**Background**

Two or three people on a camping trip or picnic want to grill over charcoal, on a table or on the ground. They carry the grill in a bag with other gear and pack it away once it is cold. The product is a folding charcoal grill, without a lid.

**Goals**

- At least 500 cm² of cooking surface over the firebox. Food 22 mm thick must not fall through.
- Carry 5 kg of food, evenly spread, without lasting bend.
- Hold 0.7 kg of charcoal (about 3 L), with air reaching it from below.
- Keep the ash inside until it is tipped out.
- Set up and fold without tools. No step takes more than 30 N of hand force.
- Pack as no more than four separate items, none small enough to lose in grass.

**Constraints**

- Open size: 450 x 200 x 210 mm at most.
- Folded, the body with whatever it stands on is 55 mm thick at most. Loose items may lie on top.
- Mass: 2 kg at most.
- The loaded grill must not tip on a 10° slope.
- The hot underside stays at least 40 mm above the table.
- Walls beside the coals reach 500 °C, and whatever carries the coals reaches 700 °C. Surfaces touch food, get wet and are stored damp, so nothing on them may burn off or flake.
- Volume: 30,000 a year.
- The maker is a sheet-metal and wireware shop. Its deburring barrels take only small pieces, so the edges of large ones are brushed by hand. Assembly is bench work with simple jigs.

The designer's answer:

## What the numbers ask for

Food, charcoal and a grill of about 1.9 kg, ash pan included, make 7.6 kg, or 74 N on the ground: 37 N at each end. An uneven table can put all of one end's share on a single foot.

The hard pair is 3 L of charcoal under the food and 55 mm folded. Open, the trough needs roughly 120 mm of depth, so the walls must fold, and they must not come apart into many pieces.

## A trough that folds under its own rim

| Layout | Result at the limits |
|---|---|
| Loose plates that slot together | Four walls, floor, coal grid and grate make 7 items against 4 |
| One-piece side walls hinged to the floor | A 118 mm wall on a hinge 62 mm from the centre folds past the centre line. The two walls cannot stay on one rim, so the rim comes loose and the corners need latches |
| **Side walls split by a middle hinge, with a rigid rim** | Floor, walls and rim stay one unit; with grid and grate, 3 items |

The split cannot be at half height. The rim hinge is 88.5 mm from the centre and the floor hinge 62 mm, so the upper link must be about 26.5 mm longer than the lower. Links of 46.1 and 72.9 mm do this: folded, the middle hinge lies 16 mm from the centre and the rim comes down almost level. Equal links would pull the rim hinge in to about 62 mm, which a rigid rim forbids.

Open, the middle hinge stays 7.4 mm inside the line between the other two. Load on the rim therefore pushes it inward, with about 0.28 of the vertical force (tan 18.8° − tan 3.7°). Tongues on the upper wall meet the lower wall after 3.8° of straightening; dead centre is 15° away. Lifting the grill by its rim cannot pop the walls outward.

## End panels as props

Something must resist that inward push. The end panels hang on the short sides of the rim and swing down into the trough. Their sloping edges stand 0.2 mm from the side walls and block them. Separate struts would add pieces.

Each foot clicks between a 2.4 mm dimple in the floor and a lip behind it. Two tabs struck inward from each panel carry the charcoal grid. The grid's end flanges stand 1.6 mm from the tab tips, which gives a second lock. Heated by 680 °C, the grid grows 154 × 680 × 12×10⁻⁶ = 1.3 mm at each end, so the gap stays open.

## Legs that the load holds open

The folded body stands 30 mm above the floor's underside. Rigid feet 40 mm high would make 70 mm, so the legs must fold. Each is a wire loop turning on a crosswise axis, and folded it adds 19 mm.

Open, its two arms lie against the floor and the feet stand 40 mm outboard of the pivot, so weight holds the leg on its stop. With 37 N at the outer end of one foot, the lever to the end of the arm is 35 mm: 1,290 N·mm on 8.9 mm³ is 144 MPa in 4.5 mm wire. A 4 mm wire would see 205 MPa, at which annealed 430 yields.

A keeper under the floor holds the pivot. It also carries two noses that the arms snap over.

## Fire and food

The grid lies 29 mm above the floor, for ash and air, and 93 mm below the bars. The space between holds about 4 L. Air enters through slots and windows in the end panels.

Seven 2 mm bars at 20.5 mm pitch leave 18.5 mm gaps. Six would leave 21.4 mm, and one bent bar would spoil that. The bars rest on three cross rods. The outer two lie on the end ledges. The middle one is drawn 0.2 mm above the side ledges and sags onto them. It then takes about 27 N over 156 mm: 590 N·mm on 4.2 mm³ is 140 MPa at 3.5 mm diameter. A 3 mm rod would see 221 MPa.

Pegs on the edge rods drop inside the bare corners of the rim, so the grate barely slides but lifts straight off.

## Materials and processes

Everything is stainless steel 430. Paint burns off, and aluminium melts below 700 °C. Grade 304 grows half as much again, which would close the grid's gap. At 60,000 of most panels a year, dies pay.

| Piece (count) | Stock | Process | What it asks of the shape |
|---|---|---|---|
| Upper side (2), lower side (2) | 0.6 mm sheet | Stamped, knuckles curled | Reliefs beside knuckles; 0.6 mm end play |
| End panel (2) | 0.8 mm sheet | Stamped, tabs struck from windows | Vents clear of bends |
| Floor (1) | 0.8 mm sheet | Stamped, dimples embossed | Open corners; knuckles bent up before curling |
| Leg keeper (2) | 0.8 mm sheet | Stamped, tumbled, spot welded | Flat 8 mm laps |
| Charcoal grid (1) | 0.8 mm sheet | Pierced, ribbed, flanged | Holes clear of bends |
| Rim half (2) | 3 mm wire | Bent, butt welded, dressed, polished | Joints inside the side curls, so flush |
| Middle pin (2), bottom pin (2) | 3 mm wire | Cut, pointed | No heads; staked in the end knuckles |
| Leg (2) | 4.5 mm wire | Bent in one run | Few radii, straights between |
| Edge rod (2), cross rod (3), bar (7) | 3, 3.5 and 2 mm wire | Cut, pegs bent, resistance welded, electropolished | Wires cross in two layers |

The 0.8 mm sheet goes where load passes to the legs, and into the hot grid. Every pin has 0.3 mm of play in its knuckles, except at the staked patches. No finished parts are bought, only coil and wire.

## Order of assembly

1. Lay the legs under the floor, spread them in a jig and spot weld the keepers over them.
2. Join each upper side to its lower side with a middle pin, and stake it.
3. Weld the rim halves and dress the joints.
4. Hook the end panels, then the side walls, on the rim and close their top curls round it.
5. Bring up the floor, push in the bottom pins and stake them.
6. Weld the grate. Lay in grid and grate.

## Check against the brief

| Target | Verdict |
|---|---|
| 500 cm² over the firebox | Met: its mouth is 369 × 152 mm = 561 cm² |
| 22 mm food stays on | Met: 18.5 mm gaps |
| 5 kg on the grate | To be tested hot. Cold, 140 MPa against 205, provided the middle rod rests on the side ledges |
| 0.7 kg of charcoal | Room met, 4 L. Air has openings below the grid, but whether they feed the fire is to be tested; if not, they must grow. Creep to be tested: about 5 MPa lengthwise in the grid, an estimated 20 MPa in its cooler ears |
| Ash kept in | Missed for fine ash, which sifts through such openings: hinge gaps are about 0.5 mm, but bend reliefs are 1 mm and the corners more open. Before release a loose, unpierced ash pan, not yet drawn, must cover the floor and meet all four walls just above the floor hinges, or ash sliding down them drops behind it. Its fit has still to be worked out: the end panels stand 313 mm apart there, but the tips of the grid's tabs above them only 311 mm, so such a pan cannot drop straight in; and it needs room to grow when hot, yet no gap that lets ash past. Fine ash must stay in on test; if some leaves by the middle hinges, which the pan cannot reach, they must be shielded too. The end panels' slots and flame-shaped vents also open above the grid, beside the coals, and need baffles that still let air in |
| 30 N | To be tested: estimates are 9 N for a leg, and 10 N for an end panel at friction 0.3 or 26 N at 0.6 |
| Four items | Met: 3, or 4 with the ash pan |
| 450 x 200 x 210 mm | Met: 403 x 181.5 x 183.5 mm |
| 55 mm folded | Met as drawn: 49 mm with the end panels level, about 43 mm once they settle. To be checked again with the baffles, which may take 6 mm at most |
| 2 kg | To be checked once the ash pan, baffles and stiffening are drawn: 1.67 kg without them, about 1.3 kg of that sheet. The pan takes some 450 cm² of 0.6 mm sheet, or 0.2 kg, which makes 1.87 kg and leaves 0.13 kg for the rest |
| 10° slope | Met: feet bear to 52 mm from the centre; with all mass at grate height, 15.8° |
| 40 mm under the hot body | Met: 46.5 mm at the keeper noses |
| Nothing burns off | Met for heat: bare 430 resists scaling to about 815 °C, against 700 °C, though it will discolour. Rust from damp storage is to be tested, above all at welds and discoloured parts; if it flakes, a grade such as 444 must replace 430 there |

Trade-off I accept:

- The 0.8 mm panels make the grill heavier than thinner sheet would.

Still open:

- With the end panels stowed, a lower side pushed hard against its stop may yield from about 18 N, yet a hand may use 30 N. The side or its stop must be stiffened before release.
- Stainless turns on stainless at the rim and may gall. If folding trials show it, the curls need more play.
- The end catch depends on play and friction, so its force will scatter. It has to be worked out at the limits of play; above 30 N, the dimple must be lower.
- The top curls overhang the punch that forms the ledges, so that punch must draw back before it lifts.
- Brushing the large panels' edges is not costed.

design.py (build123d, millimetres) builds the pieces and their assembly, and ends with product, the parts list, where each made piece names the folder of its shop programs. Its other words: bodies: what moves as one, the first standing still; joins: how the copies of a body hold; joints: a tree, each at 0 in the pose drawn; after: joints that move first; holds_by: the pair that keeps a setting, or hand, or load; loose: taken away before the rest moves; lifted: off the floor for this move; stops: copies that meet at the end of a range; loops: pins that close a linkage; order: each copy with the way it comes from, and how far; show: about six seconds of the product at work; carries: the load of its use; yearly: how many are made in a year; spec: the ratings, loads, sizes and flows of such a product.

FILE: design.py
"""Folding charcoal grill in stainless sheet and wire."""
from math import atan2, cos, degrees, hypot, radians, sin, tan

from build123d import *


# Sheet, wire and hinges
MATERIAL = "stainless steel 430"
THIN = 0.6  # side walls
THICK = 0.8  # charcoal grid; end panels, floor and keepers, which carry the load to the legs
BEND_R, CORNER_R, RELIEF = 1.2, 1, 1
TIP_R = 3  # corners of the tabs and tongues that a hand meets
EMBOSS_H, EMBOSS_R = 3 * THICK, 1.5  # catches and ribs, with flanks of 45 degrees
WIRE = 3  # rim, hinge pins and edge rods
PLAY = 0.3  # of every wire in its seat
CURL_R = (WIRE + PLAY) / 2
CURL, OPEN_CURL = 300, 180  # degrees; the top curls stay open until the rim is in
AXIS_Z = THIN + CURL_R  # from the inner face of a side wall to its pins
LOWER_EDGE, UPPER_EDGE = 2.5, 3.5  # from a pin's axis to the edge of a lower side, and of an upper side
END_PLAY = 0.6  # between knuckles
PIN_POINT = 0.8  # leads a pin through its knuckles
STAKE_L, STAKE_ARC, STAKE_X = 6, 60, 145  # two jaws stake the end knuckles of one leaf onto the pin
STAKE_R = WIRE / 2 - 0.04  # bites into the pin

# The three pivots of a side wall; the middle one lies inside the line of the others, so load presses it onto the end panels
BOTTOM_Y, BOTTOM_Z = 62, 59.5
MIDDLE_Y, MIDDLE_Z = 65, 105.5
RIM_X, RIM_Y, RIM_Z = 199, 88.5, 174.5
RIM_R = 7.5  # the corners keep the rim from sliding in the side curls
WELD_CHAMFER = 0.5  # takes the upset of the rim's butt welds

# Side walls: half lengths, and where the knuckles part
BOTTOM_X, MIDDLE_X, TOP_X = 157, 171, RIM_X - RIM_R - 0.5
BOTTOM_JOINTS = (71, 113, 152)
MIDDLE_JOINTS = (15, 46, 90.5, 131, 165)
SKIRT = 90  # degrees; between its knuckles the lower side wraps under the pin, into the gutter of the floor
UPPER_LEAN = 11
JOGGLE, JOGGLE_L, TONGUE_L = 45, 0.9, 13  # tongues behind the lower side stop a wall short of dead centre
LOWER_LEAN = degrees(atan2(MIDDLE_Y - BOTTOM_Y, MIDDLE_Z - BOTTOM_Z))
LOWER_H = hypot(MIDDLE_Y - BOTTOM_Y, MIDDLE_Z - BOTTOM_Z)

# End panels; places on them are measured up from the foot
END_LEAN, FOOT_X, FOOT_R = 14, 156, 2
END_GAP = 0.2  # to the side walls
WINDOW_W, WINDOW_H = 12, 9
TAB_AT, TAB_Y = 31, 40
TAB_W, TAB_L = WINDOW_W - 2 * RELIEF, 6  # struck inward from the windows to carry the charcoal grid
SLOT_AT, SLOT_L, SLOT_W = 27, 18, 3
SLOT_PAIR, SLOT_PITCH = 7, 19.5
SLOT_YS = [pair * SLOT_PITCH + side * SLOT_PAIR / 2 for pair in (-1, 0, 1) for side in (-1, 1)]
FLAME = [(42, -4, 0.5), (50, -12, 8), (60, -7.5, 0.4), (56, -5, 0.8), (63, -4, 8), (70, 2, 0.4), (61, 1.5, 4),
         (51, 12.5, 9), (41.5, 2, 0.5), (49, 5.5, 5), (56.5, -1, 0.6), (49, -6.5, 5)]  # upper vent: up, across, corner radius

# Floor
FLOOR_Z = 56  # underside
LIP_W, LIP_H = 24, 7  # stops an end panel, and fits between the folded sides
FLOOR_X = FOOT_X + LIP_H * tan(radians(END_LEAN)) - BEND_R
GUTTER, GUTTER_L, GUTTER_R = 45, 1, BOTTOM_Z - FLOOR_Z - THICK  # the long edges turn up round the hinges and keep the ash in
CATCH_L, CATCH_W = 12, 6  # a dimple; the foot of an end panel springs the floor down and snaps in between it and the lip
CATCH_X = FOOT_X - THICK * (cos(radians(END_LEAN)) - sin(radians(END_LEAN))) - EMBOSS_H - CATCH_W / 2  # its flank touches the foot

# Legs and their keepers
LEG_D, LEG_R, LEG_LEAN = 4.5, 7, 22
TOE_X, TOE_Y, HIP_Y = 174.5, 65, 29
ARCH_Y, ARCH_SLOPE, ARCH_R = 29, 42, 24
ARM = 19  # lies against the floor and is the leg's stop
STUB_GAP = 24  # between the two ends of the wire
TOE_FREE = 1  # degrees more at each toe, so that the leg pinches its keeper
PIVOT_Z = FLOOR_Z - LEG_D / 2
LEG_H = (PIVOT_Z - LEG_D / 2) / cos(radians(LEG_LEAN))
PIVOT_X = TOE_X - LEG_H * sin(radians(LEG_LEAN)) - ARM
KEEPER_L, KEEPER_FLANGE = 46, 8
KEEPER_W = KEEPER_H = LEG_D + PLAY
CROWN_L = 48  # the bends of the leg ride over the ends of the crown, and hold it folded
DETENT_X = KEEPER_W / 2 + THICK + 2 * BEND_R + KEEPER_FLANGE
DETENT_LIFT, DETENT_RAMP = 1, 15  # the arms of the open leg snap in over two noses, whose ramps press them against the floor
DETENT_TOP, DETENT_H, DETENT_LEAD = 2.4, 9.5, 1  # down from the floor; taper of the lead-in
DETENT_Y = HIP_Y - LEG_D / 2 + DETENT_LIFT

# Charcoal grid; its ears lie on the tabs of the end panels, and its end flanges bar the tips of these tabs
GRID_L, GRID_W = 320, 114.6
GRID_FLANGE, GRID_FLANGE_L = 12, 314
GRID_END, GRID_END_X = 4, 151  # leaves room to grow when hot
GRID_HOLE, GRID_PITCH, GRID_COUNT = 10, 20, (5, 2)  # in each bay
BAY, BAYS, RIB_L, RIB_W = 52, 5, 104, 4  # ribs between the bays keep it from dishing
FINGER_D, FINGER_X = 20, 136  # to lift it by

# Grate
PEG_X, PEG_Y, PEG_L, PEG_R = 194.5, 82, 20, 4.5
BAR_D, BAR_L, BARS = 2, 385, 7
BAR_YS = [2 * PEG_Y * (i + 1) / (BARS + 1) - PEG_Y for i in range(BARS)]
CROSS_D, CROSS_L, CROSS_X = 3.5, 2 * PEG_Y + WIRE, PEG_X - PEG_R
GRATE_Z = RIM_Z + CURL_R + THICK + CROSS_D  # where its wires cross


def leaning(y, z, lean):
    """Place of a wall at the front: x runs up it, z out of the trough."""
    s, c = sin(radians(lean)), cos(radians(lean))
    return Location(Plane((0, -y, z), x_dir=(0, -s, c), z_dir=(0, -c, -s)))


def up_to_ledge(wall, t, lean, rim):
    """Height of a wall's flat part, and the width of its ledge out to the rim wire."""
    height = (RIM_Z + CURL_R - BEND_R - (wall * Pos(0, 0, t + BEND_R)).position.Z) / cos(radians(lean))
    return height, rim + (wall * Pos(height, 0, t + BEND_R)).position.Y


def spans(*limits, inset=END_PLAY / 2):
    """Tabs between these limits, on both halves of a hinge."""
    half = [(a + inset, b - inset) for a, b in limits]
    return sorted({*half, *[(-b, -a) for a, b in half]})


def centred(length):
    return [(-length / 2, length / 2)]


def mirrored(half):
    return half + [(x, -y, *rest) for x, y, *rest in reversed(half)]


def on_leg(y, down, radius):
    """A corner in the leaning plane of a leg."""
    return ARM + down * sin(radians(LEG_LEAN)), y, -down * cos(radians(LEG_LEAN)), radius


def on_ramp(down):
    """Half width of a detent at this depth, on the ramp that touches the arm of the open leg."""
    return HIP_Y - LEG_D / 2 / cos(radians(DETENT_RAMP)) + (down - LEG_D / 2) * tan(radians(DETENT_RAMP))


# Places of the walls
LOWER_AT = leaning(BOTTOM_Y, BOTTOM_Z, LOWER_LEAN) * Pos(0, 0, -AXIS_Z)
UPPER_AT = leaning(MIDDLE_Y, MIDDLE_Z, UPPER_LEAN) * Pos(0, 0, -AXIS_Z)
END_AT = leaning(FOOT_X, FLOOR_Z + THICK, END_LEAN) * Pos(0, 0, -THICK)
UPPER_H, UPPER_LEDGE = up_to_ledge(UPPER_AT, THIN, UPPER_LEAN, RIM_Y)
END_H, END_LEDGE = up_to_ledge(END_AT, THICK, END_LEAN, RIM_X)
END_WAIST = (MIDDLE_Z - FLOOR_Z - THICK) / cos(radians(END_LEAN))
END_Y = -(UPPER_AT * Pos(UPPER_H, 0)).position.Y - END_GAP
GRID_Z = (END_AT * Pos(TAB_AT, 0, -BEND_R)).position.Z - BEND_R

# Flat faces: half of each outline, as (x, y, corner radius)
UPPER_FACE = [(UPPER_EDGE, MIDDLE_X, CORNER_R), (UPPER_H, TOP_X, 0)]
LOWER_FACE = [(LOWER_EDGE, BOTTOM_X, 0), (LOWER_H - LOWER_EDGE, MIDDLE_X, CORNER_R)]
END_FACE = [(0, BOTTOM_Y - CURL_R - THICK - 2 * END_GAP, FOOT_R), (END_WAIST, MIDDLE_Y - AXIS_Z - END_GAP, 0), (END_H, END_Y, 0)]
FLOOR_FACE = [(-BOTTOM_Y, FLOOR_X, CORNER_R), (BOTTOM_Y, FLOOR_X, CORNER_R)]
GRID_EAR = [(TAB_Y, GRID_END_X, 0), (TAB_Y, GRID_L / 2, CORNER_R), (GRID_W / 2, GRID_L / 2, CORNER_R)]
GRID_FACE = [(-x, y, r) for x, y, r in reversed(GRID_EAR)] + GRID_EAR
KEEPER_FACE = [(BEND_R - KEEPER_W / 2, CROWN_L / 2, 0), (KEEPER_W / 2 - BEND_R, CROWN_L / 2, 0)]
DETENT_FACE = [(DETENT_TOP, on_ramp(DETENT_TOP), 0.4), (DETENT_TOP + (DETENT_Y - on_ramp(DETENT_TOP)) / tan(radians(DETENT_RAMP)), DETENT_Y, 2),
               (DETENT_H, DETENT_Y - DETENT_LEAD, CORNER_R)]

# Holes and embosses
GRID_HOLES = [(p.position.X, p.position.Y + bay.position.Y) for bay in GridLocations(0, BAY, 1, BAYS) for p in GridLocations(GRID_PITCH, GRID_PITCH, *GRID_COUNT)]
FINGER_HOLES = [(0, -FINGER_X), (0, FINGER_X)]
RIBS = (RIB_L, RIB_W, [p.position.Y for p in GridLocations(0, BAY, 1, BAYS - 1)])
CATCHES = (CATCH_L, CATCH_W, [-CATCH_X, CATCH_X])

# Flanges: (root, direction in degrees, run, spans, radius of the tip's corners); a run is made of lengths and (angle, inside radius)
UP = (90, BEND_R)
KNUCKLE = (CURL, CURL_R)
TONGUE = [(-JOGGLE, BEND_R), JOGGLE_L, (JOGGLE + UPPER_LEAN - LOWER_LEAN, BEND_R), TONGUE_L]
UPPER_FLANGES = [(-UPPER_EDGE, 180, [UPPER_EDGE, KNUCKLE], spans((-MIDDLE_JOINTS[0], MIDDLE_JOINTS[0]), MIDDLE_JOINTS[2:4]), 0),
                 (-UPPER_EDGE, 180, TONGUE, spans((MIDDLE_JOINTS[0], MIDDLE_JOINTS[2]), inset=RELIEF), TIP_R)]
SKIRTS = spans((RELIEF / 2 - BOTTOM_JOINTS[0], BOTTOM_JOINTS[0] - RELIEF / 2), (BOTTOM_JOINTS[2] + END_PLAY / 2, BOTTOM_X), inset=0)
LOWER_FLANGES = [(LOWER_H - LOWER_EDGE, 0, [LOWER_EDGE, KNUCKLE], spans(MIDDLE_JOINTS[:2], MIDDLE_JOINTS[3:]), 0),
                 (-LOWER_EDGE, 180, [LOWER_EDGE, KNUCKLE], spans(BOTTOM_JOINTS[:2]), 0),
                 (-LOWER_EDGE, 180, [LOWER_EDGE, (SKIRT, CURL_R)], SKIRTS, 0)]
FLOOR_KNUCKLES = [(BOTTOM_Y, way, [CURL_R - BEND_R, UP, GUTTER_R - BEND_R, KNUCKLE], spans(BOTTOM_JOINTS[1:]), 0) for way in (0, 180)]
GUTTERS = [(BOTTOM_Y, way, [(GUTTER, GUTTER_R), GUTTER_L], centred(2 * (BOTTOM_JOINTS[1] - RELIEF)), 0) for way in (0, 180)]
LIPS = [(FLOOR_X, way, [UP, LIP_H - BEND_R], centred(LIP_W), TIP_R) for way in (90, 270)]
FLOOR_FLANGES = FLOOR_KNUCKLES + GUTTERS + LIPS
TABS = (-TAB_AT, 180, [(END_LEAN - 90, BEND_R), TAB_L], spans((TAB_Y - TAB_W / 2, TAB_Y + TAB_W / 2), inset=0), TIP_R / 2)
GRID_FLANGES = [*[(GRID_W / 2, way, [UP, GRID_FLANGE], centred(GRID_FLANGE_L), TIP_R) for way in (0, 180)],
                *[(GRID_END_X, way, [RELIEF, UP, GRID_END], centred(2 * (TAB_Y - RELIEF)), CORNER_R) for way in (90, 270)]]
HAT = [UP, KEEPER_H - 2 * BEND_R - THICK, (-90, BEND_R), KEEPER_FLANGE]
KEEPER_FLANGES = [(KEEPER_W / 2 - BEND_R, way, run, centred(KEEPER_L), 0)
                  for way, run in ((0, [*HAT, (-90, BEND_R), DETENT_TOP - BEND_R - THICK]), (180, HAT))]

# Wire centre lines: corners as (x, y, z, bend radius)
RIM_PATH = mirrored([(0, -RIM_Y, 0, 0), (RIM_X, -RIM_Y, 0, RIM_R)])  # one half; the two meet inside the side curls
EDGE_ROD_PATH = [(-PEG_X, 0, -PEG_L, 0), (-PEG_X, 0, 0, PEG_R), (PEG_X, 0, 0, PEG_R), (PEG_X, 0, -PEG_L, 0)]
LEG_HALF = [(0, STUB_GAP / 2, 0, 0), (0, HIP_Y, 0, LEG_R), on_leg(HIP_Y, 0, LEG_R), on_leg(TOE_Y, LEG_H, LEG_R), on_leg(ARCH_Y, LEG_H, LEG_R)]
LEG_PATH = [*LEG_HALF, on_leg(0, LEG_H - ARCH_Y * tan(radians(ARCH_SLOPE)), ARCH_R), *mirrored(LEG_HALF)[len(LEG_HALF):]]


def ledge(t, height, lean, width, half_length, curl):
    """The flange at the top of a wall; what is not yet curled stands straight."""
    tail = [radians(CURL - curl) * (CURL_R + t / 2)] if curl < CURL else []
    return height, 0, [(90 - lean, BEND_R), width, (curl, CURL_R), *tail], centred(2 * half_length), 0


def upper_flanges(curl):
    return [ledge(THIN, UPPER_H, UPPER_LEAN, UPPER_LEDGE, TOP_X, curl), *UPPER_FLANGES]


def end_flanges(curl):
    return [ledge(THICK, END_H, END_LEAN, END_LEDGE, END_Y, curl), TABS]


def outline(corners):
    """A face through (x, y, corner radius)."""
    with BuildSketch() as face:
        Polygon(*[c[:2] for c in corners], align=None)
        for x, y, radius in corners:
            if radius:
                fillet(face.vertices().sort_by_distance((x, y, 0))[0], radius)
    return face.sketch


def flange(t, root, way, run, where, tip):
    """Sheet that leaves a flat face at its root, and is bent along the run."""
    with BuildPart() as strip:
        with BuildSketch(Plane.XZ) as section:
            with BuildLine():
                at, heading = Vector(root, t / 2), Vector(1, 0)
                for step in run:
                    edge = JernArc(at, heading, step[1] + t / 2, step[0]) if isinstance(step, tuple) else Line(at, at + heading * step)
                    at, heading = edge @ 1, edge % 1
            trace(line_width=t)
        for start, end in where:
            extrude(section.sketch.moved(Pos(0, start, 0)), end - start, dir=(0, 1, 0))
        if tip:
            fillet([e for e in strip.edges() if abs(e.length - t) + hypot(e.center().X - at.X, e.center().Z - at.Y) < 0.01], tip)
    return strip.part.rotate(Axis.Z, way)


def emboss(z, length, width, ys):
    """Raised forms that stand on the level z, with a flat top of this length and width."""
    with BuildPart() as forms:
        with BuildSketch(Plane.XY.offset(z)):
            with Locations(*[(0, y) for y in ys]):
                RectangleRounded(length + 2 * EMBOSS_H, width + 2 * EMBOSS_H, EMBOSS_R + EMBOSS_H)
        extrude(amount=EMBOSS_H, taper=45)
    return forms.part


def stakes(radius, t, pins):
    """Opposite patches of sheet at this radius, on both end knuckles of these pins."""
    with BuildPart() as patch:
        with BuildSketch():
            with Locations((radius + t / 2, -STAKE_X), (radius + t / 2, STAKE_X)):
                Rectangle(t, STAKE_L)
        revolve(axis=Axis((0, 0, 0), (0, -1, 0)), revolution_arc=STAKE_ARC)
    return [pin * Rot(0, jaw, 0) * patch.part for pin in pins for jaw in (0, 180)]


def bent_wire(path, diameter):
    with BuildPart() as wire:
        with BuildLine() as centre:
            FilletPolyline(*[p[:3] for p in path], radius=[p[3] for p in path if p[3]])
        with BuildSketch(Plane(centre.line @ 0, z_dir=centre.line % 0)):
            Circle(diameter / 2)
        sweep()
    return wire.part


def straight_wire(length, diameter):
    with BuildPart() as wire:
        Cylinder(diameter / 2, length, rotation=(0, 90, 0))
    return wire.part


def hinge_pin(half_length):
    with BuildPart() as pin:
        add(straight_wire(2 * half_length, WIRE))
        chamfer(pin.edges().filter_by(GeomType.CIRCLE), PIN_POINT)
    return pin.part


def make_upper_side(curl=CURL):
    with BuildPart() as side:
        extrude(outline(mirrored(UPPER_FACE)), THIN, dir=(0, 0, 1))
        add([flange(THIN, *f) for f in upper_flanges(curl)])
    return side.part


def make_lower_side(staked=True):
    with BuildPart() as side:
        extrude(outline(mirrored(LOWER_FACE)), THIN, dir=(0, 0, 1))
        add([flange(THIN, *f) for f in LOWER_FLANGES])
        if staked:
            pins = [Location((LOWER_H, 0, AXIS_Z), (0, 90, 0))]
            add(stakes(STAKE_R, THIN, pins))
            add(stakes(STAKE_R + THIN, PLAY, pins), mode=Mode.SUBTRACT)
    return side.part


def make_end_panel(curl=CURL):
    with BuildPart() as panel:
        with BuildSketch():
            add(outline(mirrored(END_FACE)))
            add(outline(FLAME), mode=Mode.SUBTRACT)
            with Locations(*[(SLOT_AT, y) for y in SLOT_YS]):
                SlotOverall(SLOT_L, SLOT_W, mode=Mode.SUBTRACT)
            with Locations(*[(TAB_AT - WINDOW_H / 2, y) for y in (-TAB_Y, TAB_Y)]):
                Rectangle(WINDOW_H, WINDOW_W, mode=Mode.SUBTRACT)
        extrude(amount=THICK, dir=(0, 0, 1))
        add([flange(THICK, *f) for f in end_flanges(curl)])
    return panel.part


def make_floor(staked=True):  # an unpierced ash tray
    with BuildPart() as floor:
        extrude(outline(mirrored(FLOOR_FACE)), THICK, dir=(0, 0, 1))
        add([flange(THICK, *f) for f in FLOOR_FLANGES])
        add(emboss(THICK, *CATCHES))
        add(emboss(0, *CATCHES), mode=Mode.SUBTRACT)
        if staked:
            pins = [Rot(0, 0, way) * Pos(BOTTOM_Y, 0, BOTTOM_Z - FLOOR_Z) for way in (0, 180)]
            add(stakes(STAKE_R, THICK, pins))
            add(stakes(STAKE_R + THICK, PLAY, pins), mode=Mode.SUBTRACT)
    return floor.part


def make_leg_keeper():
    with BuildPart() as keeper:
        extrude(outline(mirrored(KEEPER_FACE)), THICK, dir=(0, 0, 1))
        add([flange(THICK, *f) for f in KEEPER_FLANGES])
        with BuildSketch(Plane((DETENT_X, 0, KEEPER_H + THICK), x_dir=(0, 0, -1), z_dir=(1, 0, 0))):
            add(outline(mirrored(DETENT_FACE)))
        extrude(amount=THICK, dir=(1, 0, 0))
    return keeper.part


def make_charcoal_grid():
    with BuildPart() as grid:
        with BuildSketch():
            add(outline(mirrored(GRID_FACE)))
            with Locations(*GRID_HOLES):
                Circle(GRID_HOLE / 2, mode=Mode.SUBTRACT)
            with Locations(*FINGER_HOLES):
                Circle(FINGER_D / 2, mode=Mode.SUBTRACT)
        extrude(amount=THICK, dir=(0, 0, 1))
        add([flange(THICK, *f) for f in GRID_FLANGES])
        add(emboss(THICK, *RIBS))
        add(emboss(0, *RIBS), mode=Mode.SUBTRACT)
    return grid.part


def make_rim():
    with BuildPart() as rim:
        add(bent_wire(RIM_PATH, WIRE))
        chamfer(rim.faces().filter_by(GeomType.PLANE).edges(), WELD_CHAMFER)
    return rim.part


def make_leg():
    return bent_wire(LEG_PATH, LEG_D)


def make_edge_rod():
    return bent_wire(EDGE_ROD_PATH, WIRE)


def make_cross_rod():
    return straight_wire(CROSS_L, CROSS_D)


def make_grate_bar():
    return straight_wire(BAR_L, BAR_D)


def make_middle_pin():
    return hinge_pin(MIDDLE_X)


def make_bottom_pin():
    return hinge_pin(BOTTOM_X)


if __name__ == "__main__":
    pair = [Rot(0, 0, 0), Rot(0, 0, 180)]  # front and back, or left and right
    upper, lower, end, keeper, leg = make_upper_side(), make_lower_side(), make_end_panel(), make_leg_keeper(), make_leg()
    middle_pin, bottom_pin, rim = make_middle_pin(), make_bottom_pin(), make_rim()
    edge_rod, cross_rod, bar = make_edge_rod(), make_cross_rod(), make_grate_bar()
    assembly = Compound(children=[
        Location((0, 0, FLOOR_Z), (0, 0, 90)) * make_floor(),  # Floor-1
        *[turn * Location((-PIVOT_X, 0, FLOOR_Z - KEEPER_H - THICK), (0, 0, 180)) * keeper for turn in pair],  # Leg keeper
        *[turn * Location((-PIVOT_X, 0, PIVOT_Z), (0, 0, 180)) * leg for turn in pair],  # Leg
        *[turn * LOWER_AT * lower for turn in pair],  # Lower side
        *[turn * UPPER_AT * upper for turn in pair],  # Upper side
        *[turn * Pos(0, -BOTTOM_Y, BOTTOM_Z) * bottom_pin for turn in pair],  # Bottom pin
        *[turn * Pos(0, -MIDDLE_Y, MIDDLE_Z) * middle_pin for turn in pair],  # Middle pin
        *[turn * Pos(0, 0, RIM_Z) * rim for turn in pair],  # Rim
        *[turn * Rot(0, 0, -90) * END_AT * end for turn in pair],  # End panel
        Location((0, 0, GRID_Z + THICK), (180, 0, 90)) * make_charcoal_grid(),  # Charcoal grid-1
        *[Location((x, 0, GRATE_Z - CROSS_D / 2), (0, 0, 90)) * cross_rod for x in (-CROSS_X, 0, CROSS_X)],  # Cross rod
        *[Pos(0, y, GRATE_Z + WIRE / 2) * edge_rod for y in (-PEG_Y, PEG_Y)],  # Edge rod
        *[Pos(0, y, GRATE_Z + BAR_D / 2) * bar for y in BAR_YS],  # Grate bar
    ])

# Travel of the hinges, in degrees
STOW, END_SWING = 90 - END_LEAN, 313
BOTTOM_LEAN, BOTTOM_SWAY, BOTTOM_FOLD = 20, -24, 94.3  # while one wall leans in, the other goes from its tongues to the floor
MIDDLE_STOP, MIDDLE_FOLD, MIDDLE_SHUT = -3.8, 160.5, 171.5
LEG_FOLD = 127

PIECES = {"Floor": {"set": True}, "Lower side": {"set": True}, "Upper side": {"set": True}, "End panel": {"set": True},
          "Rim": {}, "Bottom pin": {}, "Middle pin": {}, "Leg": {}, "Leg keeper": {},
          "Charcoal grid": {}, "Cross rod": {}, "Edge rod": {}, "Grate bar": {}}
CROSS_RODS = ["Cross rod-1", "Cross rod-2", "Cross rod-3"]
LONG_WIRES = ["Edge rod-1", "Edge rod-2", *[f"Grate bar-{i + 1}" for i in range(BARS)]]
SIDES, ENDS = ((1, "front", -1), (2, "back", 1)), ((1, "left", -1), (2, "right", 1))

OTHER = {"front": "back", "back": "front"}
STOWED = {"left end": STOW, "right end": STOW}
FOLDED = {"front bottom": BOTTOM_FOLD, "back bottom": BOTTOM_FOLD, "front middle": MIDDLE_FOLD}
LEGS_IN = {"left leg": LEG_FOLD, "right leg": LEG_FOLD}
EMPTIED = {"grate": 150, "grid": 200}

product = {
    "name": "Folding charcoal grill",
    "yearly": 30000,
    "pieces": {name: {"folder": name.lower().replace(" ", "_"), "material": MATERIAL, "finish": "stainless steel", **more} for name, more in PIECES.items()},
    "bodies": {"floor": ["Floor-1", "Leg keeper-1", "Leg keeper-2", "Bottom pin-1", "Bottom pin-2"],
               "front lower": ["Lower side-1", "Middle pin-1"], "back lower": ["Lower side-2", "Middle pin-2"],
               "front upper": ["Upper side-1"], "back upper": ["Upper side-2"], "rim": ["Rim-1", "Rim-2"],
               "left end": ["End panel-1"], "right end": ["End panel-2"], "left leg": ["Leg-1"], "right leg": ["Leg-2"],
               "grid": ["Charcoal grid-1"], "grate": CROSS_RODS + LONG_WIRES},
    "joins": [*[["Floor-1", f"Leg keeper-{i}", "weld"] for i in (1, 2)],  # spot welds
              ["Rim-1", "Rim-2", "weld"],  # two butt welds, dressed flush
              # Each pin is fast in one leaf, and the other leaf turns on it
              *[[f"Bottom pin-{i}", "Floor-1", "stake"] for i in (1, 2)],
              *[[f"Middle pin-{i}", f"Lower side-{i}", "stake"] for i in (1, 2)],
              # Resistance welds; the wires sink a few tenths into each other, and are drawn touching
              *[[rod, wire, "weld"] for rod in CROSS_RODS for wire in LONG_WIRES]],
    "joints": [
        # Both end panels prop both walls. Once they are stowed, the hand on the rim moves all six hinges at once; "after" names one way of many
        *[{"name": f"{side} bottom", "type": "hinge", "on": "floor", "moves": f"{side} lower", "at": [0, s * BOTTOM_Y, BOTTOM_Z], "axis": [s, 0, 0],
           "range": [BOTTOM_SWAY, BOTTOM_FOLD], "after": {**STOWED, f"{OTHER[side]} bottom": BOTTOM_LEAN, f"{OTHER[side]} middle": 0},
           "holds_by": ["End panel-1", f"Lower side-{i}"]} for i, side, s in SIDES],
        *[{"name": f"{side} middle", "type": "hinge", "on": f"{side} lower", "moves": f"{side} upper", "at": [0, s * MIDDLE_Y, MIDDLE_Z], "axis": [-s, 0, 0],
           "range": [MIDDLE_STOP, MIDDLE_SHUT], "after": {**STOWED, f"{OTHER[side]} middle": 0}, "holds_by": "hand"} for i, side, s in SIDES],
        {"name": "front top", "type": "hinge", "on": "front upper", "moves": "rim", "at": [0, -RIM_Y, RIM_Z], "axis": [-1, 0, 0], "after": STOWED},
        # An end panel clicks over its dimple with about 10 N: 1.1 mm comes from the slack of the walls, 0.2 mm from the spring of the floor
        *[{"name": f"{end} end", "type": "hinge", "on": "rim", "moves": f"{end} end", "at": [s * RIM_X, 0, RIM_Z], "axis": [0, s, 0],
           "range": [0, END_SWING], "holds_by": ["Floor-1", f"End panel-{i}"]} for i, end, s in ENDS],
        # A leg is its own spring: it spreads 0.9 mm a side over the detent, with about 9 N at the toe; folded, it pinches the crown of its keeper
        *[{"name": f"{end} leg", "type": "hinge", "on": "floor", "moves": f"{end} leg", "at": [s * PIVOT_X, 0, PIVOT_Z], "axis": [0, s, 0],
           "range": [0, LEG_FOLD], "lifted": True, "holds_by": [f"Leg keeper-{i}", f"Leg-{i}"]} for i, end, s in ENDS],
        # The grate lies on the end ledges and sags 0.2 mm onto the side ledges; the grid lies on the tabs of the end panels, not on the floor
        {"name": "grate", "type": "slide", "on": "floor", "moves": "grate", "at": [0, 0, GRATE_Z], "axis": [0, 0, 1], "range": [0, 200], "loose": True},
        {"name": "grid", "type": "slide", "on": "floor", "moves": "grid", "at": [0, 0, GRID_Z], "axis": [0, 0, 1], "range": [0, 260], "loose": True, "after": {"grate": 200}}],
    "loops": [{"between": ["back upper", "rim"], "at": [0, RIM_Y, RIM_Z], "axis": [1, 0, 0]}],
    "stops": [*[{"joint": f"{end} end", "at": 0, "between": [f"End panel-{i}", "Floor-1"]} for i, end, s in ENDS],
              *[{"joint": f"{end} leg", "at": at, "between": [f"Leg-{i}", "Floor-1"]} for i, end, s in ENDS for at in (0, LEG_FOLD)],
              *[{"joint": f"{side} bottom", "at": BOTTOM_SWAY, "between": [f"Upper side-{i}", f"Lower side-{i}"]} for i, side, s in SIDES],
              *[{"joint": f"{side} bottom", "at": BOTTOM_FOLD, "between": [f"Lower side-{i}", "Floor-1"]} for i, side, s in SIDES],
              *[{"joint": f"{side} middle", "at": MIDDLE_STOP, "between": [f"Upper side-{i}", f"Lower side-{i}"]} for i, side, s in SIDES]],
    "order": [
        {"group": "base", "steps": [{"put": ["Floor-1"]},
                                    {"put": ["Leg-1", "Leg-2"], "from": [0, 0, -1], "travel": 20},  # a jig spreads each leg while its keeper is welded on
                                    {"put": ["Leg keeper-1", "Leg keeper-2"], "from": [0, 0, -1], "travel": 20}]},
        {"group": "grate", "steps": [{"put": CROSS_RODS}, {"put": LONG_WIRES, "from": [0, 0, 1], "travel": 30}]},
        *[{"group": f"{side} wall", "steps": [{"put": [f"Upper side-{i}"]}, {"put": [f"Lower side-{i}"], "from": [0, s, 0], "travel": 40},
                                             {"put": [f"Middle pin-{i}"], "from": [s, 0, 0], "travel": 2 * RIM_X}]} for i, side, s in SIDES],
        {"put": ["Rim-1"]}, {"put": ["Rim-2"], "from": [-1, 0, 0], "travel": 20},
        *[{"put": [f"End panel-{i}"], "path": [[7 * s, 0, 0], [0, 0, 130]]} for i, end, s in ENDS],
        *[{"put": [f"@{side} wall"], "path": [[0, 7 * s, 0], [0, 0, 130]]} for i, side, s in SIDES],
        {"put": ["@base"], "from": [0, 0, -1], "travel": 30},
        *[{"put": [f"Bottom pin-{i}"], "from": [s, 0, 0], "travel": 2 * RIM_X} for i, side, s in SIDES],
        {"put": ["Charcoal grid-1"], "from": [0, 0, 1], "travel": 120},
        {"put": ["@grate"], "from": [0, 0, 1], "travel": 30}],
    "show": [*[{"move": move, "seconds": 0.8} for move in (EMPTIED, STOWED, FOLDED, LEGS_IN)],
             *[{"move": dict.fromkeys(move, 0), "seconds": 0.8} for move in (LEGS_IN, FOLDED, STOWED, EMPTIED)]],
    "carries": [{"on": LONG_WIRES, "newtons": 50}, {"on": ["Charcoal grid-1"], "newtons": 10}],
    "spec": {"size": [402, 185, 178], "grams": 1400,
             "hot": {"Charcoal grid-1": 700}},
}
